Hand-over after the customer visit

The customer builds packaging machines and wants a valve manifold block: one station of a stacking pneumatic manifold. It carries their plug-in five-port solenoid valve and feeds one cylinder. Up to twelve stand in a row on a hinged machine panel. We expect 50,000 a year. It is a mid-priced product.

**Must fit**
- Stations at 25 ±0.1 mm, clamped by M6 tie rods with 7.8 mm shanks, tightened to 5 N·m. End plates will be drawn to suit the block.
- Valve, measured from its first M4 screw: second screw 72.8 mm along and 9 mm across. Five 18 × 7 mm slots at 10.3 mm pitch, the first at 9 mm: exhaust, B, supply, A, exhaust. Pilot supply at 58.1 mm, pilot exhaust at 66 mm. Screws need 8 mm of thread.
- Its two 1 mm pins sit 49.7 mm behind that screw, one central and one 5 mm aside; double-solenoid valves add a third on the other side. From 15 mm behind the screw, the valve rises 9 mm above its seat, with an open well round the pins.
- Solenoid: 24 V DC, 1 W. Wiring ends at a common M3 terminal and a 25-way D-sub at one end of the row.
- Push-in ports for 3/8 in tube.

**Targets**
- At most 185 mm long with fittings, 65 mm from valve seat to panel, and 360 g without the valve.
- 1.0 MPa working, 1.5 MPa proof, dry air, -10 to 50 °C.
- At least 32 mm² through each output passage.
- Tube size changeable without parting the row.
- Wiring enclosed in UL 94 V-0 housings, opened by hand at 5 to 20 N.
- A later version with Rc1/4 ports on the panel side should need no new main tooling.

**Our shop**
A normal pneumatics maker: machining, presswork, plastics and rubber moulding, metal casting, extrusion cutting, wire forming and assembly. Suppliers cover plating, sealing treatments, electronics, seals and fittings.

# The design

**What 25 mm leaves room for**

The station pitch rules everything. A push-in fitting for 3/8 in tube needs a seat about 17 mm across, so two side by side want 34 mm. The ports therefore go one above the other at the end away from the plug, 28 mm apart. The valve fixes the length of the middle, and the wiring goes at the plug end. I set the block at 119 × 58 × 25 mm, with a 38 mm wiring duct behind it.

Supply and both exhausts must run across the row, while the outputs run along the block. So the supply and exhaust slots rise into windows through the block, and the output slots turn into two lengthwise passages. Passage A keeps to the joining side at the lower port. Passage B rises between the exhaust and supply windows and runs along the back at the upper port. Two more galleries carry pilot exhaust and one carries pilot supply.

**The block itself**

Milling from solid aluminium is the first candidate. The envelope weighs 25 × 119 × 58 mm³ × 2.7 g/cm³ = 466 g. Taking out only the air passages and bores leaves about 350 g, and two fittings at 20.6 g each put it past the 360 g limit before any wiring. Pocketing it further is machine time on 50,000 pieces. Slicing an extrusion gives the cross galleries cheaply, but the slots, gasket groove, lengthwise passages and blind pockets would all still be cut.

I choose a die casting in A380. The die opens along the stack, so galleries are drafted from both faces to the middle. Four slides form the panel side, valve face, port end and duct end. Heavy places are cored from every side but the duct end. I leave 0.4 mm of stock on the four milled faces.

Passage B is the awkward core: 59 mm long and only 5.8 mm wide at its root. With 1° of draft it would taper to under 4 mm. I cast it that way and drill it to 6.8 mm, which gives 36 mm². Passage A is shorter and oblong, and keeps about 40 mm² as cast. Tie-rod holes, cartridge seats, clip holes and M4 threads are also machined. The casting is then deburred, sent out to have its pores sealed with resin, and leak-tested.

For the later version I cast two blind recesses at Rc1/4 core size in the panel side. One stands over the riser of B. From the other, a drilling has to pass beside passage B to reach passage A. With that recess in the middle of the block's width there would be room for only 5 mm, or 20 mm², short of the 32 mm² asked. So it stands 2.5 mm nearer the joining face, and the pocket in that face beside it is only 3.5 mm deep. A 6.5 mm drilling then fits, with π/4 × 6.5² = 33 mm². It leaves 1.2 mm of metal to passage B and 1.6 mm to the pocket.

**Sealing one block to the next**

Six galleries could have six O-rings, but that is six loose things to drop whenever a station is added. One moulded NBR network follows all the boundaries instead. Its section is 1.0 × 2.25 mm in a groove 1.8 mm deep, so metal lands stop the squeeze at 0.45/2.25 = 20%. The rubber fills about 77% of the groove, leaving room to bulge. Twelve small nubs pinch it in place.

Suppose the whole area inside the outer loop, about 3,440 mm², sees pressure. That parts the blocks with 3.4 kN at 1.0 MPa and 5.2 kN at proof. An M6 rod at 5 N·m pulls about 5/(0.2 × 0.006) = 4.2 kN, so two give 8.3 kN. That is enough at nominal preload, though the usual 30% scatter of torque tightening could leave only 5.8 kN. The balance decides where the rods go. They must pass outside the seal, and the centre of that area lies 56.2 mm from the duct end and 32.8 mm from the valve face. With the duct-end rod in the corner by the valve face, the line between the rods would miss that centre by about 12 mm. With every zone at proof pressure, the 3.1 kN left on the lands would have to act 5.2 × 12/3.1 = 20 mm from the rods' line, almost at the valve face's edge, and the panel side could open.

So that rod stands 8 mm from the duct end and 37 mm from the valve face, between two pockets. The other stands at 99.8 and 29 mm. At the centre of the area their line is 37 - 8 × 48.2/91.8 = 32.8 mm from the valve face, so it passes through it and the 3.1 kN stays on the line. The rod at the port end takes the larger share of the parting force, 5.2 × 48.2/91.8 = 2.7 kN against its 4.2 kN. In work only the supply zones carry full pressure.

**Fittings that can be changed**

I buy push-in cartridges and seat each in a stepped bore, 17 mm then 15 mm. A 12.5 × 1.5 mm O-ring seals in the 1.25 mm radial gap, a squeeze of 17%. Pressure pushes each cartridge out with π/4 × 15² × 1.0 = 177 N, or 265 N at proof.

A screwed retaining plate would hold them, but it adds length and screws. Instead one staple of 1.8 mm stainless spring wire enters from the valve face and runs through the grooves of both cartridges. Its drilled holes carry the thrust into the casting. A small kink in each leg snaps behind cartridge A, and a notch beside the bow takes a screwdriver. The price is that the valve must come off before a fitting can be changed.

**Getting two wires past eleven neighbours**

A bus board plugged from block to block would need some 25 contacts at every joint, with eleven joints in series for the farthest station. I prefer two plain leads per station lying in a duct that lines up along the row. The current is 1/24 = 42 mA, so 22 AWG is chosen for handling. The twelfth station needs 300 mm along the row, about 100 mm for turns and 90 mm to work with. Both leads are cut to 500 mm, one length for all stations.

One lead ends in an M3 ring terminal, the other in a size 20 D-sub pin. Their socket contacts are bought and crimped, and lock into a PA6 V0 housing with three ways for the three possible pins. Its funnels open to 3.2 mm to catch a pin 1 mm off centre. A flange under the duct's floor takes the push of the valve, and a snap tab holds it from above.

The duct is moulded in V0 polycarbonate. Its underside stands 10.5 mm back from the valve face to clear the valve's raised end. It locates on a cast key and snaps behind two bridges in the casting. Duct and cover are 24.7 mm wide, so the rods' force bypasses them. Pegs on one side enter holes in the next duct.

A lift-off lid could fall into the machine, so the cover is hinged. Two C-shaped eyes snap over 2.8 mm pivots near the panel, and the cover opens flat onto it. A sprung catch grips a ridge on the floor, and a tongue in the floor's end takes the catch's reaction, so hinge play cannot release it. Cover and socket are moulded in the same way as the duct, with about 0.6° of draft on their main walls.

**Putting it together**

The O-rings go on the cartridges, the cartridges into the casting, and the clip after them. The gasket is pressed in and the passages are leak-tested while there are no leads to pinch. Then the duct snaps on and the empty socket snaps into its floor. The leads arrive crimped and knotted for shipping. With the duct still open, their contacts click in without the ring or pin passing a hole. The cover goes on last, 15° ajar, and is pressed shut. Continuity and insulation are checked before packing.

**Against the brief**

- Pitch: 25 mm between milled faces, met at nominal; the ±0.1 mm is for inspection. The 8 mm rod holes clear the 7.8 mm shanks by 0.2 mm.
- Length and height: about 166 mm of the 185 mm allowed and 58 mm of 65 mm, met.
- Mass: about 325 g, met.
- Pressure: working and proof pressure to be tested. On the sum above, the rods keep 3.1 kN on the lands with every zone at proof pressure, and it acts on the rods' own line. The proof test must load all zones and watch the panel side of the joint. Cold is not yet covered: from 20 to -10 °C aluminium shrinks more than steel rods, which could take up to 2.9 kN off each 7.8 mm shank. The two would then keep as little as 2.5 kN, less than the 3.4 kN of all zones at 1.0 MPa, even before tightening scatter. Disc springs under the rods' nuts would hold the preload, and must be sized with the end plates before release.
- Output passages: met. B is tightest, about 35 mm² where the drilling meets its riser.
- Valve and tube interfaces: met for the screws (72.8 mm along, 9 mm across), slots, pilot holes, pins and 3/8 in tube. Not shown for the valve's well: the 17.6 × 4.4 mm socket dips 4 mm into it, and the customer must give us its size before release. The countersink takes the first 0.3 mm of the M4 threads, so they are full to 8.3 mm deep and the screws hold in 8 mm.
- Tube change without parting the row: met, with the valve removed.
- Reach to the twelfth station: to be tested. The estimate uses 490 mm of the roughly 492 mm left free between the terminals. Nearer stations must fold their spare length behind the sockets.
- V-0 housings: met, provided that the grades bought are rated V-0 at the thinnest walls, about 1 mm, and that the end plates close the duct at both ends of the row.
- Cover force: estimated at 10 to 14 N, but friction and moulding scatter could spread it over most of the 5 to 20 N band. To be tested.
- Temperature: to be tested.
- Panel-side ports: both provided for in the casting, still to be proved. The drilling for A gives 33 mm², and must run on to 12 mm from the valve face to open fully into passage A.
- Cost: not costed.

I accept three more compromises. The cover has no seal, so it keeps fingers out but not fine dust. The leads are untied in the duct, so that each can be drawn out with its block. On a loose block the cover meets a stop at 135°, and a light push beyond that slips it off its pivots; it snaps back on.

design.py (build123d, millimetres) builds the pieces and their assembly, and ends with product, the parts list, where each made piece names the folder of its shop programs. Its other words: bodies: what moves as one, the first standing still; joins: how the copies of a body hold; joints: a tree, each at 0 in the pose drawn; after: joints that move first; holds_by: the pair that keeps a setting, or hand, or load; flexible: thin and springy; stops: copies that meet at the end of a range; followers: pushed along until they touch; order: each copy with the way it comes from, and how far; show: about six seconds of the product at work; part_of: the larger machine; limbs: a latch, tab or flap that bends as part of its piece; yearly: how many are made in a year; spec: the ratings, loads, sizes and flows of such a product; turn: leaves its place by turning; harnesses: wires and cables with their ends, holds and runs, cut to length.

FILE: design.py
"""Stacking manifold block for a plug-in five-port air valve, standing on its valve face."""
from functools import cache
from math import cos, radians, sin, tan

from build123d import *


# Body: x across the stack from the joining face, y from the duct to the ports, z from the valve face
W, L, H = 25, 119, 58
MID = W / 2
STEP_Y, STEP_Z = 8.5, 10.5
STOCK = 0.4  # cast on the four milled faces
ROD_D, RODS = 8, [(8, 37), (99.8, 29)]  # for the manifold's two tie rods, whose line passes through the centre of the sealed area
# Rc1/4 bottom ports B and A, left blind: B stands over its riser; A is opened by a 6.5 mm drilling at x 8.4 that passes beside passage B, down into passage A to z 12
BLIND_Y, BLIND_X, BLIND_D, BLIND_MOUTH, BLIND_BOSS, BLIND_DEPTH = (42, 87.5), (MID, 10), 11.4, 15, 10, 10
POCKET_W, POCKETS = 15, [(18, BLIND_Y[0], 14), (*BLIND_Y, 10), (BLIND_Y[1], 116.5, 10)]  # y0, y1, depth
WELL, WELL_DEPTH = (48, 57, 6, 10.6), 11  # sunk from the middle pocket's floor, beside passage B
PORT_Z, PORT_BOSSES = (15, 43), [(13, 104.5), (10, 93)]  # ports A and B; radius and inner end of the two steps of their bosses
BRIDGE_Y, BRIDGE_Z, HOOK_SLOT = 3.5, (12.5, 55), (10, 4)  # the duct hooks behind two bridges
KEY_W, KEY_H, KEY_Z = 12, 1.5, (18.5, 47)  # key that locates the duct
MOUTH_D, MOUTH_DEPTH, SEAT_D, SEAT_DEPTH, SEAT_LEAD, LEAD_ANGLE = 17, 11.7, 15, 17, 0.8, 30  # cartridge seats
MOUTH_CORED = 7  # the mouth's core ends short of the clip, whose holes are drilled in full metal
# Cored passages, x0, x1, z0, z1, radius: A keeps to the joining side and B to the back
PASSAGES = [(6.3, 12.7, PORT_Z[0] - 5.2, PORT_Z[0] + 5.2, 3.1), (13.1, 18.9, 38.2, 45.5, 2.8)]
B_AT, B_D, B_END = (16.3, 42.2), 6.8, 43  # passage B is drilled out to its full section
CHAMBERS = [(10, 3.5), (12.5, 7.5)]  # diameter and depth; they lead the passages, which lie off centre, into their fittings
SLOT_L, SLOT_W, SLOT_Y = 18, 7, [BLIND_Y[0] + 10.3 * k for k in range(-1, 4)]  # air slots of the valve face: R2, B, P, A, R1
SLOT_RISES = [(17.9, 2.2), (45, 1.3), (14.6, 2.2), (18, 2.2), (8, 1.5)]  # top and draft of each
RISER_X, RISER_Z = 14, 20  # the back end of slot R1 rises on beside passage A
SCREWS, SCREW_D, SCREW_PITCH, SCREW_SINK = [(8, 22.7), (W - 8, 95.5)], 4, 0.7, 4.6  # M4 for the valve
SCREW_DRILL, THREAD_DEPTH, TAP_DEPTH, DRILL_DEPTH = SCREW_D - SCREW_PITCH, 8.3, 10.3, 12  # full thread, the tap's tip, the drill's point
PILOT_Y, PILOT_D, PILOT_DEPTH = (80.8, 88.7), 2.5, 6  # pilot supply and exhaust of the valve face
# The clip's legs lie in two holes through the block, which come out in the nicks of the underside's far pocket
LEG_HOLE, LEG_X, LEG_Y, NICK_D, NICK_DEPTH = 2.5, 7.95, 109.5, 3, 4.5
BOW_POCKET, BOW_DEPTH, BOW_PRY = (19.6, 3.8), 4.7, (5, 7)  # takes the clip's bow, with a notch for a screwdriver
PORT_POCKET, PORT_POCKET_DEPTH = (MID - 5, MID + 5, 25.7, 32.3), 12.5  # between the ports

# Joining gasket: centre lines (y, z) of the outer loop and of the zones R2, P, R1, pilot supply and pilot exhaust
GROOVE_W, GROOVE_DEPTH, GROOVE_DRAFT, GASKET_W, GASKET_H, GASKET_R = 1.8, 1.8, 5, 1, 2.25, 1.5
TRACKS = [
    [(15.5, 19.2), (25, 19.2), (25, 14.5), (30, 14.5), (30, 11), (70, 11), (70, 17), (76.5, 17), (76.5, 2.5), (93, 2.5), (93, 55.3), (15.5, 55.3)],
    [(25, 14.5), (30, 14.5), (30, 11), (41.3, 11), (41.3, 43.5), (25, 43.5)],
    [(41.3, 11), (57.3, 11), (57.3, 48.5), (41.3, 48.5)],
    [(57.3, 11), (70, 11), (70, 17), (81.3, 17), (81.3, 43.5), (57.3, 43.5)],
    [(76.5, 2.5), (84.5, 2.5), (84.5, 17), (76.5, 17)],
    [(15.5, 19.2), (25, 19.2), (25, 43.5), (41.3, 43.5), (41.3, 48.5), (57.3, 48.5), (57.3, 43.5), (81.3, 43.5), (81.3, 17), (84.5, 17), (84.5, 2.5), (93, 2.5),
     (93, 55.3), (15.5, 55.3)],
]
NUB_D, NUB_H, NUBS_AT = GROOVE_W + 0.2, 1, (0.15, 0.5, 0.85)  # nubs that pinch the gasket in its groove
# Galleries through the block, y0, y1, z0, z1: R2, P, R1, pilot exhaust (two), pilot supply
GALLERIES = [(27.4, 37, 16.9, 36.3), (47, 54.8, 13.6, 33.9), (59.8, 78.7, 25.3, 34.4), (17.3, 23.2, 21, 36.8), (86.3, 91.2, 4.3, 8.3), (78.3, 82.7, 4.3, 8.3)]
# Recesses of the joining face: y0, y1, z0, z1, depth
RECESSES = [
    (26.8, 38, 16.3, 36.9, 1.8), (44.3, 55.5, 13, 34.5, 1.8), (59.1, 79.5, 24.5, 35, 1.8), (26.8, 39.5, 38.2, 41.7, 1.3), (43.1, 55.5, 35.8, 46.7, 1.6),
    (59.1, 79.5, 36.6, 41.7, 10), (59.1, 79.5, 18.8, 23.2, 1.3), (83.1, 91.2, 18.8, 45.3, 3.5), (31, 68.7, 3, 9, 1), (106.5, 109.5, -2, 4, 0.6),
    (15.8, 19, -2, 4, 0.3), (15, 23, 2.7, 17.3, 4),
]
PORT_END_RECESSES = [(96, 116.7, 39, 55.7, 1.6), (96, 107.5, 36, 46.5, 3.5), (106.5, 116.7, 17, 41, 0.6), (106.5, 108.7, 17, 41, 1.6), (96, 116.7, 5.3, 19, 1.6),
                     (96, 107.5, 7, 22, 3.5)]
EJECTOR_PAD = (37.5, 47.6)
CHANNEL_DEPTH, RELIEF_DEPTH = 1.3, 0.3
PILOT_CHANNEL = [(17.3, 21), (23.2, 21), (23.2, 45.3), (35, 45.3), (35, 50.3, 2.5), (63.5, 50.3, 3), (63.5, 45.3), (83.1, 45.3), (83.1, 18.8), (86.3, 18.8),
                 (86.3, 4.3), (91.2, 4.3), (91.2, 48), (86, 48, 2.5), (86, 53.5), (17.3, 53.5)]
# On either side of the duct end's tie rod
RELIEFS = [[(2, 13), (8.7, 13), (8.7, 19.5, 4.5), (13.4, 19.5, 0.15), (13.4, 30.7), (2, 30.7)],
           [(2, 43.3), (13.4, 43.3), (13.4, 56), (8, 56), (8, 50, 4), (2, 50)]]
# Heavy places cored out from the back, clear of the next block's gasket, and from the valve face
BACK_POCKETS = [
    (11, 19, 2.3, 16.3, 15), (17.3, 23.2, 33, 41.7, 20), (27.4, 37, 33, 41.7, 20), (43.1, 55.5, 36, 46.7, 2), (59.1, 79.5, 36.6, 41.7, 2.8),
    (59.8, 79.5, 20.3, 29, 10), (68.5, 79.5, 18.8, 29, 10.2), (83.1, 91.2, 19.8, 35.5, 11.4), (79, 82.7, 10.3, 15.2, 10), (86.3, 91.2, 10.3, 22, 9),
    (95, 99.5, 14.5, 22.8, 5.5), (95, 99.5, 35.2, 45.5, 2.8), (99.7, 105.5, 2.3, 5.5, 10),
]
END_POCKETS, END_POCKET_DEPTH = [[(2.5, 17.5), (9.7, 17.5), (13.4, 20.5), (13.4, 30.7), (2.5, 30.7)],
                                 [(2.5, 43.3), (13.4, 43.3), (13.4, 55.7), (9.2, 55.7), (9.2, 50), (2.5, 50)]], 21
VALVE_POCKETS = [(12, 22.5, 20.5, 25, 17), (5.5, 12.5, 93.5, 99.7, 7.5)]

# Duct and cover
DUCT_L, WALL, FLOOR_Z, ROOF_Z, PLAY, DRAFT = 38, 1.7, 16.5, 56, 0.2, 0.6
INSET = 0.15  # duct and cover stand back from both joining faces, so that the stack closes metal to metal
COVER_T, COVER_OPEN = 2, 135
COVER_Y = COVER_T - DUCT_L  # inner face
PIVOT_D, EYE_R, EYE_W, EYE_MOUTH, EYE_TURN, LUG_W, LIP_R = 2.8, 2.5, 3, 2.4, 15, 2.1, 4.2  # 1 mm of wall round each pivot
PIVOT, EYE_BORE, LUG_X = (EYE_R - DUCT_L, H - EYE_R), PIVOT_D + PLAY, EYE_W + PLAY + LUG_W
NOTCH_W, NOTCH_L, NOTCH_Z = KEY_W + 2 * PLAY, 5, (15.3, 50.7)
LABEL_Y, LABEL_W, LABEL_DEPTH = (-31.3, -7.5), 12, 0.9
END_GROOVE_Y, END_GROOVE_Z, EDGE_PIT = -33.2, (13, 14.7), (-4.2, -2.4, 11.3, 12.9)
PEGS, PEG_HOLE = [(-6, 55), (-19, 14.3)], 2
PEG_BOSS_Y, PEG_BOSS_Z, EDGE_W = -8.1, 52.9, 4.5  # 1 mm of wall round the upper hole
PEG_D, PEG_L, PEG_LEAD = PEG_HOLE - PLAY, 2, 0.4  # pegs on the back enter the next duct
HOOK_W, HOOK_T, HOOK_BARB, HOOKS = 9, 1.5, 0.6, [(BRIDGE_Z[0] + 0.1, -1), (BRIDGE_Z[1] - 0.1, 1)]  # outer face and way of each barb
FLOOR_POCKET = [(2, -16.3), (5.2, -16.3), (5.2, -20.2), (21, -20.2), (21, -23), (23.3, -23), (23.3, -1.8), (20.5, -1.8), (20.5, -6.6), (4.5, -6.6), (4.5, -1.8),
                (2, -1.8)]
FLOOR_PITS = [(1.8, 4, -23.7, -21.5), (1.8, W - 1.8, -31.9, -30.6)]  # core the floor round the socket
CORNER_POCKET = (1.6, 4.7, 54.3, 56.4)
PRY_W, PRY_L, PRY_H = 8, 1.5, 1.3  # takes a fingernail or screwdriver behind the cover's edge
# The cover grips the floor's end between a tongue in its groove and a springy catch, whose bead pulls on the back of a ridge
CATCH_W, CATCH_L, CATCH_T, CATCH_Z, CATCH_ANGLE, CATCH_PRELOAD = 6, 7, 1.1, 18.2, 55, 0.14
BEAD_Y, BEAD_Z, RIDGE_Z, RIDGE_RAMP = -29.8, 17, 17.7, 4
TONGUE_L, TONGUE_Z = 2.2, (13.35, 14.55)

# Valve socket
SOCKET_Y, SOCKET_L, SOCKET_W, SOCKET_Z = -27, 17.6, 4.4, 5
TAB_ROOM_Y, TAB_ROOM_W, TAB_W, TAB_T, TAB_BARB = -21.8, 13.6, 7.6, 1.1, 0.6
BARB_Z = FLOOR_Z + 0.35  # the tab's barb clears the crown of the drafted floor
FLANGE_Z = STEP_Z - 1.2  # takes the push of the valve
WAY_X, WAY_W, WAY_FLOOR, LANCE_Z = (MID - 5, MID, MID + 5), 2.2, 7, 13.3  # three ways for 1 mm pins, two used by a single solenoid
FUNNEL_D, THROAT_D, LANCE_L = 3.2, 1.2, 2.5  # a funnel leads each pin in; the lances catch in windows of the front wall

# Push-in cartridges for 3/8 in tube, and the staple of spring wire that locks them
TUBE_D, TUBE_DEPTH, NOSE_Y, SLEEVE_L, BUTTON_STROKE = 9.53, 20, L - SEAT_DEPTH + 0.1, 22.5, 1.5
RING_ID, RING_CORD, RING_AT = 12.5, 1.5, 1.85
CLIP_D, CLIP_ROOT, CLIP_R, CLIP_HUG, CLIP_Z, CLIP_POINT = 1.8, 13.6, 3.6, 15, (1.3, 51), 0.6
CLIP_HALF, CLIP_Y = (CLIP_ROOT + CLIP_D) / 2, LEG_Y + 0.2  # the legs lie toward the holes' outer walls, which take the thrust

# Leads to the valve's solenoid: stranded 22 AWG in PVC, long enough for the farthest station, doubled and tied in an overhand knot for shipping
VOLTS, WATTS = 24, 1
AMPS = round(WATTS / VOLTS, 3)
LEAD_D, LEAD_MM2, LEAD_L = 1.55, 0.34, 500  # cut length, of which about 8 lie in the two terminals
GRIP_D, GRIP_L, CRIMP_D = LEAD_D + 0.35, 1.2, 1.3  # a grip on the insulation keeps pull and bending off each core's crimp
PIN_AT, PIN_TURN, EYELET_AT, EYELET_TURN = (6.5, -26, 1.1), -51, (9, -24.5, 1), -30
RED = [(WAY_X[2], SOCKET_Y, FLOOR_Z), (10.5, -24.5, 25.5), (5.5, -17.5, 29.5), (-0.5, -7, 29), (-4, 5.5, 26), (-8, 22.5, 23), (-8.5, 34.5, 21), (-7, 58.5, 21),
       (-9, 64, 23.5), (-16, 76, 31.5), (-14.5, 81, 33), (-10, 85.5, 28), (-7.5, 83, 21.5), (-8.5, 73, 16), (-11, 60, 19), (-11, 58.5, 25), (-11.5, 62, 31),
       (-12.5, 72, 33.5), (-16, 83, 30), (-22, 91, 30.5), (-25.5, 93.5, 26), (-26, 93, 21), (-23, 84.5, 8.5), (-18.5, 84, 3.5), (-12.5, 88.5, 3), (-11.5, 93.5, 7),
       (-14, 93, 18), (-15, 87, 26), (-12.5, 76, 30.5), (-13, 65, 31), (-12.5, 62, 27), (-9.5, 63.5, 20), (-5.5, 72, 14.5), (-6, 80, 14.5), (-6.5, 87.5, 21),
       (-10, 88.5, 28), (-15, 84, 33), (-17.5, 73.5, 31.5), (-10, 64.5, 26), (-6, 56.5, 23), (-4.5, 36, 21), (-4.5, 17, 17.5), (-2.5, -2, 12), (3, -17.5, 4), EYELET_AT]
BLACK = [(WAY_X[1], SOCKET_Y, FLOOR_Z), (11.5, -23.5, 23.5), (3.5, -14, 28), (-1, -4, 26.5), (-6, 20, 22), (-6.5, 33.5, 21.5), (-5, 52.5, 19), (-7, 64, 22.5),
         (-9.5, 67.5, 26), (-15, 74, 32.5), (-12.5, 81, 33.5), (-7.5, 85.5, 27.5), (-5.5, 82, 19.5), (-7, 73, 15), (-9, 60.5, 18.5), (-9, 59, 22.5), (-9.5, 61, 29),
         (-10.5, 70.5, 33.5), (-14.5, 84, 30.5), (-21, 92.5, 30), (-23.5, 94.5, 27.5), (-24.5, 93, 18), (-22, 86, 9), (-14.5, 88, 1), (-10.5, 91, 2.5), (-10, 95, 8.5),
         (-12, 95, 16), (-13, 86, 27), (-11, 78, 30), (-11, 64, 30), (-10.5, 60.5, 25), (-9, 61.5, 20.5), (-4, 74, 13), (-4, 79, 14.5), (-7, 87, 24.5), (-10.5, 86.5, 31),
         (-14.5, 82, 34.5), (-17, 74, 33.5), (-9.5, 63.5, 27.5), (-6, 54.5, 24.5), (-4.5, 33, 22.5), (-5, 12, 18), (-3.5, -0.5, 14.5), (1, -17.5, 5.5), PIN_AT]

MIDDLE, JOINING = Plane.YZ.offset(MID), Plane.YZ.offset(-STOCK)


def outline(corners, r=1):
    """A polygon with round corners; a third number is that corner's own radius."""
    with BuildSketch() as s:
        Polygon(*[c[:2] for c in corners], align=None)
        for u, v, radius in ((*c, r)[:3] for c in corners):
            if radius:
                fillet(s.vertices().sort_by_distance((u, v, 0))[0], radius)
    return s.sketch


def window(u0, u1, v0, v1, r=1, bosses=(), boss_r=0):
    """A rectangle with round corners that keeps clear of round bosses."""
    with BuildSketch() as s:
        with Locations((u0, v0)):
            Rectangle(u1 - u0, v1 - v0, align=Align.MIN)
        for at in bosses:
            with Locations(at):
                Circle(boss_r, mode=Mode.SUBTRACT)
        if r:
            fillet(s.vertices(), r)
    return s.sketch


def disc(at, d):
    return Pos(at) * Face(Wire.make_circle(d / 2))


def core(plane, sketch, depth, angle, r=0):
    """A sketch sunk from a plane with draft, and with radius r at its floor."""
    with BuildPart() as p:
        extrude(sketch, amount=depth, dir=(0, 0, 1))
        if angle:
            draft(p.faces().sort_by(Axis.Z)[1:-1], Plane.XY, angle)
        if r:
            fillet(p.faces().sort_by(Axis.Z)[-1].edges(), r)
    return plane * p.part


def block(x0, x1, y0, y1, z0, z1):
    return Solid.make_box(x1 - x0, y1 - y0, z1 - z0, Plane((x0, y0, z0)))


def across(width, centre=MID):
    """From and to of a centred width."""
    return centre - width / 2, centre + width / 2


def down_from(z):
    """A plane that looks down, sketched in y and x."""
    return Plane((0, 0, z), x_dir=(0, 1, 0), z_dir=(0, 0, -1))


def along_from(y):
    """A plane that looks toward the ports, sketched in z and x."""
    return Plane((0, y, 0), x_dir=(0, 0, 1), z_dir=(0, 1, 0))


def track(width):
    """The gasket's network as a face of that width."""
    outer, *zones = [outline(corners, GASKET_R).face().outer_wire() for corners in TRACKS]
    return Face(outer.offset_2d(width / 2), [zone.offset_2d(-width / 2) for zone in zones])


def port_bosses():
    return [core(Plane.XZ.offset(-L), disc((MID, z), 2 * r), L - y, 0) for z in PORT_Z for r, y in PORT_BOSSES]


def gallery_cores():
    """Galleries and tie-rod holes, drafted from the joining face to the middle."""
    sections = [window(*g, 1.2) for g in GALLERIES] + [disc(at, ROD_D - 0.6) for at in RODS]
    return [core(JOINING, section, MID + STOCK, 1.7) for section in sections]


@cache
def joining_cores():
    """Recesses, pilot channel and gasket groove of the joining face."""
    return [
        *gallery_cores(),
        *[core(JOINING, window(*w, 0.8), depth + STOCK, 3, 0.5) for *w, depth in RECESSES],
        *[core(JOINING, window(*w, 0.8), depth + STOCK, 3, 0.5).cut(*port_bosses()) for *w, depth in PORT_END_RECESSES],
        core(JOINING, outline(PILOT_CHANNEL), CHANNEL_DEPTH + STOCK, 3, 0.5),
        *[core(JOINING, outline(corners, 0.8), RELIEF_DEPTH + STOCK, 3) for corners in RELIEFS],
        core(JOINING, disc(EJECTOR_PAD, 3.4), 0.2 + STOCK, 3),
        core(JOINING, track(GROOVE_W), GROOVE_DEPTH + STOCK, GROOVE_DRAFT, 0.3),
    ]


@cache
def back_cores():
    """The other half of the galleries, and the pockets of the back."""
    pockets = [core(JOINING, window(*w, 1.5), depth + STOCK, 2, 0.6) for *w, depth in BACK_POCKETS]
    pockets += [core(JOINING, outline(corners, 1.3), END_POCKET_DEPTH + STOCK, 1.7, 0.5) for corners in END_POCKETS]
    pockets += [core(JOINING, outline(PILOT_CHANNEL), 2 + STOCK, 3, 0.5)]
    return [c.mirror(MIDDLE) for c in gallery_cores() + pockets]


@cache
def underside_cores():
    """Three pockets, a well, two nicks, two blind ports and the slot for the duct's upper hook."""
    face, bosses = down_from(H + STOCK), [(y, MID) for y in BLIND_Y]
    near, middle, far = [core(face, window(y0, y1, *across(POCKET_W), 1.2, bosses, BLIND_BOSS), depth + STOCK, 2, 0.5) for y0, y1, depth in POCKETS]
    well = core(down_from(H - POCKETS[1][2]), window(*WELL, 1, bosses[:1], BLIND_BOSS + 1), WELL_DEPTH, 2, 0.5)
    nicks = [core(face, disc((LEG_Y, x), NICK_D), NICK_DEPTH + STOCK, 2) for x in across(2 * LEG_X)]
    ports = [core(face, disc(at, BLIND_D), BLIND_DEPTH + STOCK, 3, 1) for at in zip(BLIND_Y, BLIND_X)]
    mouths = [core(face, disc(at, BLIND_MOUTH + 2 * STOCK), 2.2 + STOCK, 45) for at in zip(BLIND_Y, BLIND_X)]
    slot = core(face, window(BRIDGE_Y, BRIDGE_Y + HOOK_SLOT[1], *across(HOOK_SLOT[0]), 0.6), 6 + STOCK, 2)
    return [near, middle, well, far.cut(*port_bosses()), *nicks, *mouths, *ports, slot]


@cache
def valve_cores():
    """Air slots up to their galleries and passages, screw leads, pockets, the slot for the lower hook, and the step under the duct."""
    face = Plane.XY.offset(-STOCK)
    (x0, x1), (x2, x3), (y0, y1), y2 = across(BOW_POCKET[0]), across(BOW_PRY[0]), across(BOW_POCKET[1], LEG_Y), LEG_Y + BOW_PRY[1]
    bow = outline([(x0, y0), (x1, y0), (x1, y1), (x3, y1), (x3, y2), (x2, y2), (x2, y1), (x0, y1)])
    return [
        *[core(face, window(*across(SLOT_L), *across(SLOT_W, y), 1.5), top + STOCK, angle) for y, (top, angle) in zip(SLOT_Y, SLOT_RISES)],
        core(face, window(RISER_X, MID + SLOT_L / 2, *across(SLOT_W, SLOT_Y[4]), 1.5), RISER_Z + STOCK, SLOT_RISES[4][1]),
        *[core(face, disc(at, SCREW_DRILL - 0.2), THREAD_DEPTH + 1, 2) for at in SCREWS],
        *[core(face, window(*w, 1.3), depth + STOCK, 2.2, 0.5) for *w, depth in VALVE_POCKETS],
        core(face, bow, BOW_DEPTH + STOCK, 3, 0.3),
        core(Plane.XY.offset(STEP_Z), window(*across(HOOK_SLOT[0]), BRIDGE_Y, BRIDGE_Y + HOOK_SLOT[1], 0.6), 5, 2),
        core(JOINING, outline([(0, -STOCK), (STEP_Y + 0.2, -STOCK), (STEP_Y - 0.2, STEP_Z, 0.5), (0, STEP_Z)], 0), W + 2 * STOCK, 0),
    ]


@cache
def port_cores():
    """Both cartridge seats, undersize, the chambers behind them, the passages to slots A and B, and the pocket between the ports."""
    face, step, floor = [Plane.XZ.offset(depth - L) for depth in (0, MOUTH_CORED, SEAT_DEPTH - STOCK)]
    mouths = [core(face, disc((MID, z), MOUTH_D - 0.6), MOUTH_CORED, 2) for z in PORT_Z]
    seats = [core(step, disc((MID, z), SEAT_D - 0.6), SEAT_DEPTH - STOCK - MOUTH_CORED, 1.5) for z in PORT_Z]
    chambers = [core(floor, disc((MID, z), d), depth, 3, 1) for z, (d, depth) in zip(PORT_Z, CHAMBERS)]
    passages = [core(floor, window(*section), floor.origin.Y - y, 1) for section, y in zip(PASSAGES, (SLOT_Y[3], B_END))]
    return [*mouths, *seats, *chambers, *passages, core(face, window(*PORT_POCKET, 1.5), PORT_POCKET_DEPTH, 3, 0.6)]


@cache
def duct_end_cores():
    """Mouths under the two bridges, and a lead-in for the upper hook."""
    low, high = BRIDGE_Z
    mouths = [core(along_from(0), window(z, z + 2.5, *across(HOOK_SLOT[0]), 0.5), BRIDGE_Y + 1, 1) for z in (low, high - 2.5)]
    lead_in = outline([(0, high - 1), (1.5, high - 1), (1.5, high - 0.1), (0, high + 1.5)], 0)
    return [*mouths, core(MIDDLE.offset(-KEY_W / 2), lead_in, KEY_W, 0)]


def duct_key(play=0):
    return core(Plane.XZ, window(*across(KEY_W + 2 * play), KEY_Z[0] - play, KEY_Z[1] + play), KEY_H + 2 * play, 3)


def make_body():
    with BuildPart() as p:
        Box(W, L, H, align=Align.MIN)
        add(duct_key())
        for cores in joining_cores, back_cores, underside_cores, valve_cores, port_cores, duct_end_cores:
            add(cores(), mode=Mode.SUBTRACT)
        # machined: tie-rod holes, holes for the clip, cartridge seats, passage B, valve screws, pilot holes
        with Locations(Plane.YZ.offset(W)), Locations(*RODS):
            Hole(ROD_D / 2)
        with Locations(*[(x, LEG_Y, H) for x in across(2 * LEG_X)]):
            Hole(LEG_HOLE / 2)
        seat, mouth, flare = SEAT_D / 2, MOUTH_D / 2, SEAT_LEAD * tan(radians(LEAD_ANGLE))
        for z in PORT_Z:
            with BuildSketch(Plane((MID, L, z))):
                Polygon((0, 0), (0, -SEAT_DEPTH), (seat, -SEAT_DEPTH), (seat, -MOUTH_DEPTH - SEAT_LEAD), (seat + flare, -MOUTH_DEPTH),
                        (mouth, -MOUTH_DEPTH), (mouth, -SEAT_LEAD), (mouth + flare, 0), align=None)
            revolve(axis=Axis((MID, L, z), (0, 1, 0)), mode=Mode.SUBTRACT)
        with Locations(Location((B_AT[0], L, B_AT[1]), (-90, 0, 0))):
            Hole(B_D / 2, L - B_END)
        with Locations(*[Location((x, y, 0), (180, 0, 0)) for x, y in SCREWS]):
            Hole(SCREW_DRILL / 2, DRILL_DEPTH)
            CounterSinkHole(SCREW_D / 2, SCREW_SINK / 2, TAP_DEPTH, 90)
        with Locations(*[(MID, y, 0) for y in PILOT_Y]):
            Hole(PILOT_D / 2, PILOT_DEPTH)
    return p.part


def make_gasket():
    loop = outline(TRACKS[0], GASKET_R).face().outer_wire()
    straights = loop.edges().filter_by(GeomType.LINE).filter_by(lambda e: e.length > 20)
    with BuildPart() as p:
        extrude(track(GASKET_W), amount=GASKET_H / 2, both=True)
        fillet(p.edges().filter_by(Plane.XY), 0.35)
        with Locations(*[side @ t for side in straights for t in NUBS_AT]):
            Cylinder(NUB_D / 2, NUB_H)
    return p.part


def duct_room(wall, corner_z, depth):
    """The wiring room, drafted from the joining edge; it runs round the hinge lip and the floor's grooved end."""
    lip_y, lip_z, out, end = PIVOT[0] + LIP_R, PIVOT[1] - LIP_R, -DUCT_L - 2, COVER_Y + 0.15
    low, high = END_GROOVE_Z
    corners = [(-wall, FLOOR_Z), (-wall, corner_z, 1.2), (PEG_BOSS_Y, corner_z, 1.9), (PEG_BOSS_Y, ROOF_Z, 0.9), (lip_y, ROOF_Z, 0.5), (lip_y, lip_z, 4),
               (out, lip_z), (out, 0), (end, 0), (end, low), (END_GROOVE_Y, low, 0.8), (END_GROOVE_Y, high, 0.8), (end, high), (end, FLOOR_Z)]
    return core(Plane.YZ, outline(corners, 0), depth, DRAFT)


def hinge_trough():
    """The hollow of the hinge lip, drafted from both edges."""
    (y, z), r = PIVOT, EYE_R + 0.35
    half = core(Plane.YZ, outline([(y + r, H + 1), (y - 4, H + 1), (y - 4, z - 6), (y, z - 6), (y, z - r), (y + r, z - r, r - 0.05)], 0), MID, DRAFT)
    return half + half.mirror(MIDDLE)


def duct_top_cores():
    """The label recess and the notch round the upper hook."""
    return [core(down_from(H), window(*LABEL_Y, *across(LABEL_W), 0.3), LABEL_DEPTH, 3),
            core(down_from(H), window(-NOTCH_L, 2, *across(NOTCH_W), 0.3), H - NOTCH_Z[1], 1)]


def duct_floor_cores():
    """The socket's stepped opening, the floor's pocket and pits, the prying notch and the notch round the lower hook."""
    face, high = Plane.XY.offset(STEP_Z), FLOOR_Z - STEP_Z
    (x0, x1), (x2, x3), (y0, y1) = across(SOCKET_L + 2 * PLAY), across(TAB_ROOM_W), across(SOCKET_W + PLAY, SOCKET_Y)
    opening = outline([(x0, y0, 1.6), (x1, y0, 1.6), (x1, y1), (x3, y1), (x3, TAB_ROOM_Y), (x2, TAB_ROOM_Y), (x2, y1), (x0, y1)], 0.2)
    return [core(face, opening, high + 0.3, DRAFT), core(face, outline(FLOOR_POCKET, 0.8), high - 2, 1, 0.5), *[core(face, window(*pit, 0.5), high - 2, 1) for pit in FLOOR_PITS],
            core(face, window(*across(PRY_W), COVER_Y - 1, COVER_Y + PRY_L, 0.5), PRY_H, 3), core(face, window(*across(NOTCH_W), -NOTCH_L, 2, 0.3), NOTCH_Z[0] - STEP_Z, 1)]


def duct_end_pockets():
    pocket = core(Plane.XZ, window(*CORNER_POCKET, 0.5), NOTCH_L - 1.3, 1)
    return [duct_key(0.1), pocket, pocket.mirror(MIDDLE)]


def catch_slope(z):
    """The y of the bead's holding face at that height."""
    return BEAD_Y - (z - BEAD_Z) / tan(radians(CATCH_ANGLE))


def make_duct():
    y, z = PIVOT
    root, barb, tip = -NOTCH_L - 0.5, BRIDGE_Y + 0.3, BRIDGE_Y + 2.8
    hook = [(root, 0), (barb, 0), (barb, HOOK_BARB), (barb + 0.6, HOOK_BARB), (tip, -0.1), (tip, 0.05 - HOOK_T), (root, -0.1 - HOOK_T)]
    hook_taper = core(along_from(root), window(STEP_Z, H, *across(HOOK_W), 0), tip - root + 1, DRAFT)
    with BuildPart() as p:
        add(block(INSET, W - INSET, COVER_Y, 0, STEP_Z, H))
        for room in duct_room(WALL, PEG_BOSS_Z, EDGE_W), duct_room(WALL + KEY_H + 0.1, NOTCH_Z[1] - WALL, MID):
            add([room, room.mirror(MIDDLE)], mode=Mode.SUBTRACT)
        add([*duct_top_cores(), *duct_floor_cores(), *duct_end_pockets(), hinge_trough()], mode=Mode.SUBTRACT)
        # two pivots, each on a lug
        pivot = core(Plane.YZ, disc(PIVOT, PIVOT_D), LUG_X - INSET - 0.1, DRAFT).mirror(Plane.YZ.offset(LUG_X / 2))
        pivot += block(LUG_X - LUG_W, LUG_X, y + PLAY, y + 3, z - 3, z - PLAY)
        add([pivot, pivot.mirror(MIDDLE)])
        # ledge that stops the open cover; forced further, the eyes slip off their pivots
        near, far = [(y + r * sin(radians(COVER_OPEN)), z + r * cos(radians(COVER_OPEN))) for r in (1.7, 3.5)]
        with BuildSketch(MIDDLE):
            Polygon((y + PLAY, near[1]), (y + PLAY, z - 3), (far[0], z - 3), far, near, align=None)
        extrude(amount=MID - LUG_X, both=True)
        # snap hooks
        for face_z, way in HOOKS:
            add(core(Plane.YZ, outline([(u, face_z + way * v) for u, v in hook], 0), W, 0) & hook_taper)
        # ridge for the cover's catch
        with BuildSketch(MIDDLE):
            crest, foot = catch_slope(RIDGE_Z - CATCH_PRELOAD), catch_slope(FLOOR_Z - CATCH_PRELOAD)
            add(outline([(crest - RIDGE_RAMP, FLOOR_Z), (foot, FLOOR_Z), (crest, RIDGE_Z, 0.2)], 0))
        extrude(amount=CATCH_W / 2, both=True)
        # holes in the joining edge, pegs on the back, both with a lead-in
        for at in PEGS:
            add(core(Plane.YZ, disc(at, PEG_HOLE), PEG_L + 1.5, 1), mode=Mode.SUBTRACT)
            add(core(Plane.YZ, disc(at, PEG_HOLE + 2 * PEG_LEAD), 2 * PEG_LEAD, 45), mode=Mode.SUBTRACT)
            add(core(Plane.YZ.offset(W - INSET), disc(at, PEG_D), PEG_L, 1))
        chamfer(p.edges().group_by(Axis.X)[-1], PEG_LEAD)
        add(core(Plane.YZ, window(*EDGE_PIT, 0.3), 1, 1), mode=Mode.SUBTRACT)
    return p.part


def cover_seat():
    """The bore of one eye, and the notch round the lug beside it, as long as the cover's swing."""
    with BuildSketch() as notch, Locations(PIVOT):
        Circle(EYE_BORE / 2)
        Polygon((0, 0), (4, 0), (4, 4), (4 * cos(radians(COVER_OPEN)), 4 * sin(radians(COVER_OPEN))), align=None)
    return core(Plane.YZ, disc(PIVOT, EYE_BORE), EYE_W, 0), core(Plane.YZ.offset(EYE_W), notch.sketch, LUG_W + 2 * PLAY, 0)


def make_cover():
    (y, z), edge, root, tip = PIVOT, STEP_Z - 0.3, COVER_Y - COVER_T / 2, COVER_Y + CATCH_L
    (low, high), nose = TONGUE_Z, COVER_Y + TONGUE_L
    with BuildPart() as p:
        with BuildSketch(MIDDLE):
            add(outline([(-DUCT_L, edge + 0.05, 0.4), (COVER_Y, edge), (COVER_Y, z - EYE_R), (y, z - EYE_R), (y, H), (-DUCT_L, H, EYE_R - 0.05)], 0))
        extrude(amount=MID - INSET, both=True)
        # C-shaped eyes that spring over the pivots
        with BuildSketch(Plane.YZ.offset(INSET)) as eye:
            with Locations(Location(PIVOT, -EYE_TURN)):
                Circle(EYE_R)
                Circle(EYE_BORE / 2, mode=Mode.SUBTRACT)
                Rectangle(EYE_R, EYE_MOUTH, align=(Align.MIN, Align.CENTER), mode=Mode.SUBTRACT)
            fillet(eye.vertices().filter_by(lambda v: v.X > y + EYE_BORE / 2), 0.3)
        add(extrude(amount=EYE_W - INSET).mirror(MIDDLE))
        sides = p.faces().sort_by(Axis.X)
        draft([sides[0], sides[-1]], Plane.XZ.offset(-y - EYE_R), DRAFT)
        for hollow in cover_seat():
            add([hollow, hollow.mirror(MIDDLE)], mode=Mode.SUBTRACT)
        # catch and tongue, drafted from the middle; the catch has round roots
        catch = outline([(root, CATCH_Z), (catch_slope(CATCH_Z), CATCH_Z, 0.3), (BEAD_Y, BEAD_Z, 0.2), (tip, CATCH_Z), (tip, CATCH_Z + CATCH_T, 0.6),
                         (root, CATCH_Z + CATCH_T + 0.05)], 0)
        tongue = outline([(root, low), (nose, low, 0.4), (nose, high - 0.4, 0.2), (nose - 0.7, high), (root, high)], 0)
        for section in catch, tongue:
            half = core(MIDDLE, section, CATCH_W / 2, 0.5)
            add([half, half.mirror(MIDDLE)])
        roots = p.edges().filter_by_position(Axis.Y, *across(0.1, COVER_Y)).filter_by_position(Axis.Z, FLOOR_Z, CATCH_Z + 2)
        fillet(roots.filter_by_position(Axis.X, *across(CATCH_W - 1)), 0.3)
    return p.part


def socket_ways():
    """Hollows of the ways: rooms from above, funnels and throats from below, windows for the lances from the front."""
    below, front, mouth = Plane.XY.offset(SOCKET_Z), along_from(SOCKET_Y - SOCKET_W / 2), WAY_W + PLAY
    rooms = [core(down_from(FLOOR_Z), window(*across(mouth, SOCKET_Y), *across(mouth, x), 0.2), FLOOR_Z - WAY_FLOOR, 0.55) for x in WAY_X]
    entries = [core(below, disc((x, SOCKET_Y), d), WAY_FLOOR - SOCKET_Z, angle) for x in WAY_X for d, angle in [(FUNNEL_D, 30), (THROAT_D, 0)]]
    windows = [core(front, window(LANCE_Z - LANCE_L, LANCE_Z, *across(1.4, x), 0.2), (SOCKET_W - WAY_W) / 2 + 0.1, 1) for x in WAY_X]
    return rooms, entries, windows


def make_socket():
    (x0, x1), (y0, y1), tab = across(SOCKET_L), across(SOCKET_W, SOCKET_Y), TAB_ROOM_Y - 0.15
    parting, section = Plane.XY.offset(FLANGE_Z), outline([(x0, y0, 1.6), (x1, y0, 1.6), (x1, y1), (x0, y1)], 0.4)
    with BuildPart() as p:
        add(core(parting, section, FLOOR_Z - FLANGE_Z, DRAFT))
        add(core(parting, section, FLANGE_Z - SOCKET_Z, DRAFT).mirror(parting))
        add(core(parting, window(x0 - 1, x1 + 1, y0 - 1, tab, 0.5), STEP_Z - FLANGE_Z, 0))
        # snap tab over the duct's floor
        with BuildSketch(MIDDLE):
            Polygon((tab, STEP_Z), (tab - 0.06, BARB_Z), (tab + TAB_BARB, BARB_Z), (tab + TAB_BARB, BARB_Z + 0.3), (tab - 0.2, BARB_Z + 1.4),
                    (tab - TAB_T, BARB_Z + 1.4), (tab - TAB_T - 0.1, STEP_Z), align=None)
        extrude(amount=TAB_W / 2, both=True)
        for hollows in socket_ways():
            add(hollows, mode=Mode.SUBTRACT)
    return p.part


def clip_line():
    """Centre line of half the clip, from the middle of its bow; a kink snaps behind cartridge A, and the leg runs on past cartridge B."""
    with BuildLine() as line:
        bow = Line((0, CLIP_Z[0]), (CLIP_HALF - CLIP_R, CLIP_Z[0]))
        bend = JernArc(bow @ 1, bow % 1, CLIP_R, 90)
        run = Line(bend @ 1, (CLIP_HALF, PORT_Z[0]))
        for radius, angle in (CLIP_HALF, CLIP_HUG), (CLIP_R, -2 * CLIP_HUG), (CLIP_HALF, CLIP_HUG):
            run = JernArc(run @ 1, run % 1, radius, angle)
        Line(run @ 1, (CLIP_HALF, CLIP_Z[1]))
    return line.line


def make_clip():
    with BuildPart() as p:
        with BuildSketch(Plane.YZ), Locations((CLIP_Z[0], 0)):
            Circle(CLIP_D / 2)
        sweep(path=clip_line())
        chamfer(p.edges().sort_by(Axis.Y)[-1], CLIP_POINT)
        mirror(about=Plane.YZ)
    return p.part


def turned(profile):
    """A round piece from its half section (r, z)."""
    with BuildPart() as p:
        with BuildSketch(Plane.XZ):
            Polygon(*profile, align=None)
        revolve()
    return p.part


def make_cartridge():
    """Sleeve of the push-in fitting, from its nose."""
    nose, collar, ring, root, tube = SEAT_D / 2 - 0.05, MOUTH_D / 2 - 0.05, RING_ID / 2, CLIP_ROOT / 2, TUBE_D / 2 + 0.05
    step, stop = L - MOUTH_DEPTH - NOSE_Y + 0.1, SLEEVE_L + BUTTON_STROKE + 1.5 - TUBE_DEPTH
    (r0, r1), (c0, c1) = across(2.1, RING_AT), across(CLIP_D + PLAY, CLIP_Y - NOSE_Y)
    return turned([(3.75, 0), (nose - 0.3, 0), (nose, 0.3), (nose, r0), (ring, r0), (ring, r1), (nose, r1), (nose, step), (collar - 0.2, step), (collar, step + 0.2),
                   (collar, c0), (root, c0), (root, c1), (collar, c1), (collar, SLEEVE_L - 0.5), (collar - 0.5, SLEEVE_L), (6, SLEEVE_L), (6, SLEEVE_L - 3),
                   (6.5, SLEEVE_L - 3), (6.5, SLEEVE_L - 6.5), (tube, SLEEVE_L - 6.5), (tube, stop), (3.75, stop)])


def make_button():
    """Release button of the fitting, from the sleeve's mouth."""
    bore = TUBE_D / 2 + 0.1
    return turned([(bore, -4.5), (5.9, -4.5), (6.4, -3.5), (6.4, -3), (5.9, -3), (5.9, BUTTON_STROKE), (7.5, BUTTON_STROKE), (7.5, BUTTON_STROKE + 1.2),
                   (7.2, BUTTON_STROKE + 1.5), (bore + 0.4, BUTTON_STROKE + 1.5), (bore, BUTTON_STROKE + 1.1)])


def make_o_ring():
    with BuildPart() as p:
        Torus((RING_ID + RING_CORD) / 2, RING_CORD / 2)
    return p.part


def make_contact():
    """Crimp receptacle for a 1 mm pin, from its mouth: box with lance, core crimp, insulation grip."""
    box, lance = WAY_W - PLAY, LANCE_Z - WAY_FLOOR - PLAY
    with BuildPart() as p:
        Box(box, box, lance + 0.5, align=(Align.CENTER, Align.CENTER, Align.MIN))
        with Locations((0, 0, FLOOR_Z - WAY_FLOOR)):
            Cylinder(CRIMP_D / 2, FLOOR_Z - LANCE_Z, align=(Align.CENTER, Align.CENTER, Align.MAX))
            Cylinder(GRIP_D / 2, GRIP_L, align=(Align.CENTER, Align.CENTER, Align.MAX))
        with Locations(Rot(180, 0, 0)):
            CounterSinkHole(0.5, 0.8, 5, 60)
        with BuildSketch(Plane.YZ):
            Polygon((-0.8, lance - 2.2), (-0.8, lance), (-box / 2 - 0.65, lance), (-box / 2, lance - 2.2), align=None)
        extrude(amount=0.45, both=True)
    return p.part


def make_pin():
    """D-sub crimp pin, size 20, along z from the lead's end."""
    with BuildPart() as p:
        add(turned([(0, 0), (1.1, 0), (1.1, 1.4), (0.7, 1.4), (0.7, 2.4), (0.9, 2.4), (0.9, 5), (0.6, 5), (0.6, 9.4), (0.8, 9.4), (0.8, 10.8),
                    (0.5, 11.2), (0.5, 15.1), (0.2, 15.5), (0, 15.5)]))
        with Locations((0, 0, 7.4)):
            Box(1.9, 1.9, 3.6)
        with Locations((0, -0.95, 7), (0, 0.95, 7)):
            Box(0.9, 0.6, 1.6, mode=Mode.SUBTRACT)
    return p.part


def make_eyelet():
    """Ring terminal for an M3 screw, along x from the lead's end: insulation grip, core crimp, ring."""
    with BuildPart() as p:
        with BuildSketch(Plane.XY.offset(-EYELET_AT[2])):
            Rectangle(8, 1.6, align=(Align.MIN, Align.CENTER))
            with Locations((9, 0)):
                Circle(2.6)
                Circle(1.6, mode=Mode.SUBTRACT)
        extrude(amount=0.4)
        for d, length in (GRIP_D, GRIP_L), (CRIMP_D, 4.5):
            with BuildSketch(Plane.YZ), Locations((0, (d - GRIP_D) / 2)):
                Circle(d / 2)
            extrude(amount=length)
    return p.part


def heading(angle):
    return [cos(radians(angle)), sin(radians(angle)), 0]


def crimp(copy, at, out, amps, **words):
    """A lead's end in its crimped terminal, which is rated for amps."""
    return {"drawn": copy, "at": at, "out": out, "amps": amps, "mm2": LEAD_MM2, **words}


def lead(start, points, end, end_turn, steps=160):
    """A lead that rises from the socket and is led by hand through its points into a terminal."""
    way = Spline(points, tangents=[(0, 0, 1), tuple(heading(end_turn))], tangent_scalars=(1, 1))
    return {"via": [start, LEAD_L, *[[round(v, 2) for v in way @ (k / steps)] for k in range(1, steps)], end], "dressed": True}

if __name__ == "__main__":
    outward = (-90, 0, 0)
    cartridge, button, o_ring, contact = make_cartridge(), make_button(), make_o_ring(), make_contact()
    assembly = Compound(children=[
        Location() * make_body(),  # Body-1
        Plane.YZ.offset(GROOVE_DEPTH - GASKET_H / 2).location * make_gasket(),  # Gasket-1
        Location() * make_duct(),  # Duct-1
        Location() * make_cover(),  # Cover-1
        Location() * make_socket(),  # Socket-1
        Location((MID, CLIP_Y, 0), (90, 0, 0)) * make_clip(),  # Clip-1
        *[Location((MID, NOSE_Y, z), outward) * cartridge for z in PORT_Z],  # Cartridge
        *[Location((MID, NOSE_Y + SLEEVE_L, z), outward) * button for z in PORT_Z],  # Release button
        *[Location((MID, NOSE_Y + RING_AT, z), outward) * o_ring for z in PORT_Z],  # O-ring
        *[Location((x, SOCKET_Y, WAY_FLOOR)) * contact for x in WAY_X[1:]],  # Socket contact
        Location(PIN_AT, (0, 0, PIN_TURN)) * Rot(0, 90, 0) * make_pin(),  # Pin contact-1
        Location(EYELET_AT, (0, 0, EYELET_TURN)) * make_eyelet(),  # Ring terminal-1
    ])

FITTING = "push-in cartridge fitting for 3/8 in tube, 1.0 MPa"
HINGE, AJAR = [MID, *PIVOT], 15  # the cover is snapped on ajar, and then shut
product = {
    "name": "Valve manifold block",
    "yearly": 50000,
    "part_of": "pneumatic valve manifold",
    "pieces": {
        "Body": {"folder": "body", "material": "aluminium A380", "finish": "aluminium",  # sent out after machining to have its pores sealed with resin, and leak-tested
                 "threads": [{"male": False, "d": SCREW_D, "pitch": SCREW_PITCH, "from": [x, y, 0], "to": [x, y, THREAD_DEPTH]} for x, y in SCREWS]},
        "Gasket": {"folder": "gasket", "material": "rubber NBR", "finish": "black rubber"},
        "Duct": {"folder": "duct", "material": "PC V0", "finish": "#e6e3d8 plastic"},
        "Cover": {"folder": "cover", "material": "PC V0", "finish": "#e6e3d8 plastic"},
        "Socket": {"folder": "socket", "material": "PA6 V0", "finish": "black plastic"},
        "Clip": {"folder": "clip", "material": "stainless spring steel 301", "finish": "stainless steel", "flexible": True},
        "Cartridge": {"bought": FITTING, "material": "brass", "finish": "nickel", "grams": 20},
        "Release button": {"bought": FITTING, "material": "acetal (POM)", "finish": "orange plastic", "grams": 0.6},
        "O-ring": {"bought": "ORING 12.5x1.5", "material": "rubber NBR"},
        "Socket contact": {"bought": "crimp socket contact for 1 mm pin, 22 AWG, 3 A", "material": "phosphor bronze", "finish": "gold", "grams": 0.15},
        "Pin contact": {"bought": "D-sub crimp pin contact size 20, 22 AWG, 5 A", "material": "brass", "finish": "gold", "grams": 0.15},  # tinned behind its tip
        "Ring terminal": {"bought": "crimp ring terminal M3, 22 AWG, 5 A", "material": "brass", "finish": "tin", "grams": 0.15},
    },
    "bodies": {"frame": [], "cover": ["Cover-1"], "button A": ["Release button-1"], "button B": ["Release button-2"]},
    "joins": [
        ["Gasket-1", "Body-1", "press"], ["Duct-1", "Body-1", "snap"], ["Socket-1", "Duct-1", "snap"],
        ["Cover-1", "Duct-1", "snap"],  # the eyes snap on the pivots and then turn freely
        ["Clip-1", "Cartridge-1", "snap"],  # its legs lie in the grooves of both cartridges
        ["Socket contact-1", "Socket-1", "snap"], ["Socket contact-2", "Socket-1", "snap"],
    ],
    "joints": [
        # the catch holds the cover shut, a hand holds it open; on a mounting plate it lies flat at 90 degrees
        {"name": "cover", "type": "hinge", "on": "frame", "moves": "cover", "at": HINGE, "axis": [-1, 0, 0], "range": [0, COVER_OPEN], "holds_by": "hand"},
        *[{"name": f"release {port}", "type": "slide", "on": "frame", "moves": f"button {port}", "at": [MID, NOSE_Y + SLEEVE_L, z], "axis": [0, -1, 0], "range": [0, BUTTON_STROKE]}
          for port, z in zip("AB", PORT_Z)],
    ],
    "limbs": [{"name": "catch", "of": "Cover-1", "box": [[0, COVER_Y + 0.3, FLOOR_Z], [W, COVER_Y + CATCH_L + 1, CATCH_Z + 2]],
               "at": [MID, COVER_Y + 0.3, CATCH_Z + CATCH_T / 2], "axis": [1, 0, 0], "range": [0, 8]}],
    "followers": [{"joint": "catch", "between": ["catch", "Duct-1"], "toward": -1}],
    "stops": [{"joint": "cover", "at": at, "between": ["Cover-1", "Duct-1"]} for at in (0, COVER_OPEN)],
    # the contacts' lances hold the leads in the socket, and their knot holds them together; ring and pin are connected when the block joins a manifold
    "harnesses": [{
        "name": "Valve leads", "after": "Ring terminal-1",
        "ends": {
            "way2": crimp("Socket contact-1", BLACK[0], [0, 0, 1], 3, on="Socket-1"),  # way 1 stays empty, for a second solenoid
            "way3": crimp("Socket contact-2", RED[0], [0, 0, 1], 3, on="Socket-1"),
            "ring": crimp("Ring terminal-1", EYELET_AT, heading(EYELET_TURN + 180), 5),  # to the manifold's common terminal, M3
            "pin": crimp("Pin contact-1", PIN_AT, heading(PIN_TURN + 180), 5),  # to this station's way of the manifold's 25-way D-sub connector
        },
        "runs": [lead("way3", RED, "ring", EYELET_TURN), lead("way2", BLACK, "pin", PIN_TURN)],
        "wires": [["COM", "way3.1", "ring.1", "AWG22 red", AMPS], ["SOL A", "way2.1", "pin.1", "AWG22 black", AMPS]],
    }],
    "order": [
        {"put": ["Body-1"]},
        *[step for n in (1, 2) for step in (
            {"group": f"fitting {n}", "steps": [{"put": [f"Cartridge-{n}", f"Release button-{n}"]}, {"put": [f"O-ring-{n}"], "from": [0, -1, 0], "travel": 6}]},
            {"put": [f"@fitting {n}"], "from": [0, 1, 0], "travel": 20})],
        {"put": ["Clip-1"], "from": [0, 0, -1], "travel": 55},
        {"put": ["Gasket-1"], "from": [-1, 0, 0], "travel": 5},
        {"put": ["Duct-1"], "from": [0, -1, 0], "travel": 12},
        {"put": ["Socket-1"], "from": [0, 0, -1], "travel": 15},
        # the leads come crimped and knotted, and pass no hole: their contacts go in by the duct's open side and click into the socket while the cover is off
        {"put": ["Socket contact-1", "Socket contact-2"], "path": [[0, 0, 12], [-W, 0, 0]]},
        {"put": ["Pin contact-1", "Ring terminal-1"], "from": [-1, 0, 0], "travel": W},
        {"put": ["Cover-1"], "turn": {"at": HINGE, "axis": [-1, 0, 0], "angle": AJAR}, "from": [0, -cos(radians(EYE_TURN + AJAR)), sin(radians(EYE_TURN + AJAR))], "travel": 12},
    ],
    "show": [
        {"move": {"cover": 110}, "seconds": 2},
        {"move": {"release A": BUTTON_STROKE, "release B": BUTTON_STROKE}, "seconds": 0.8}, {"move": {"release A": 0, "release B": 0}, "seconds": 0.8},
        {"move": {"cover": 0}, "seconds": 2},
    ],
    "spec": {
        "size": [166, 27, 58], "grams": 325, "volts": VOLTS, "watts": WATTS,  # of the valve's solenoid, which the leads feed; the size is without the leads
        "mates": [["Cartridge-1", "push-in 3/8 in"], ["Cartridge-2", "push-in 3/8 in"], ["Body-1", "M4"]],
        "loads": [{"in": "Body-1", "bar": 10}],
        # the bore is the tube's; passage A is oblong and larger in section
        "flows": [{"of": "air", "bar": 10, "in": [MID, y, 1], "out": [MID, L + 3, z], "bore": 6.5} for y, z in zip((SLOT_Y[3], SLOT_Y[1]), PORT_Z)],
    },
}
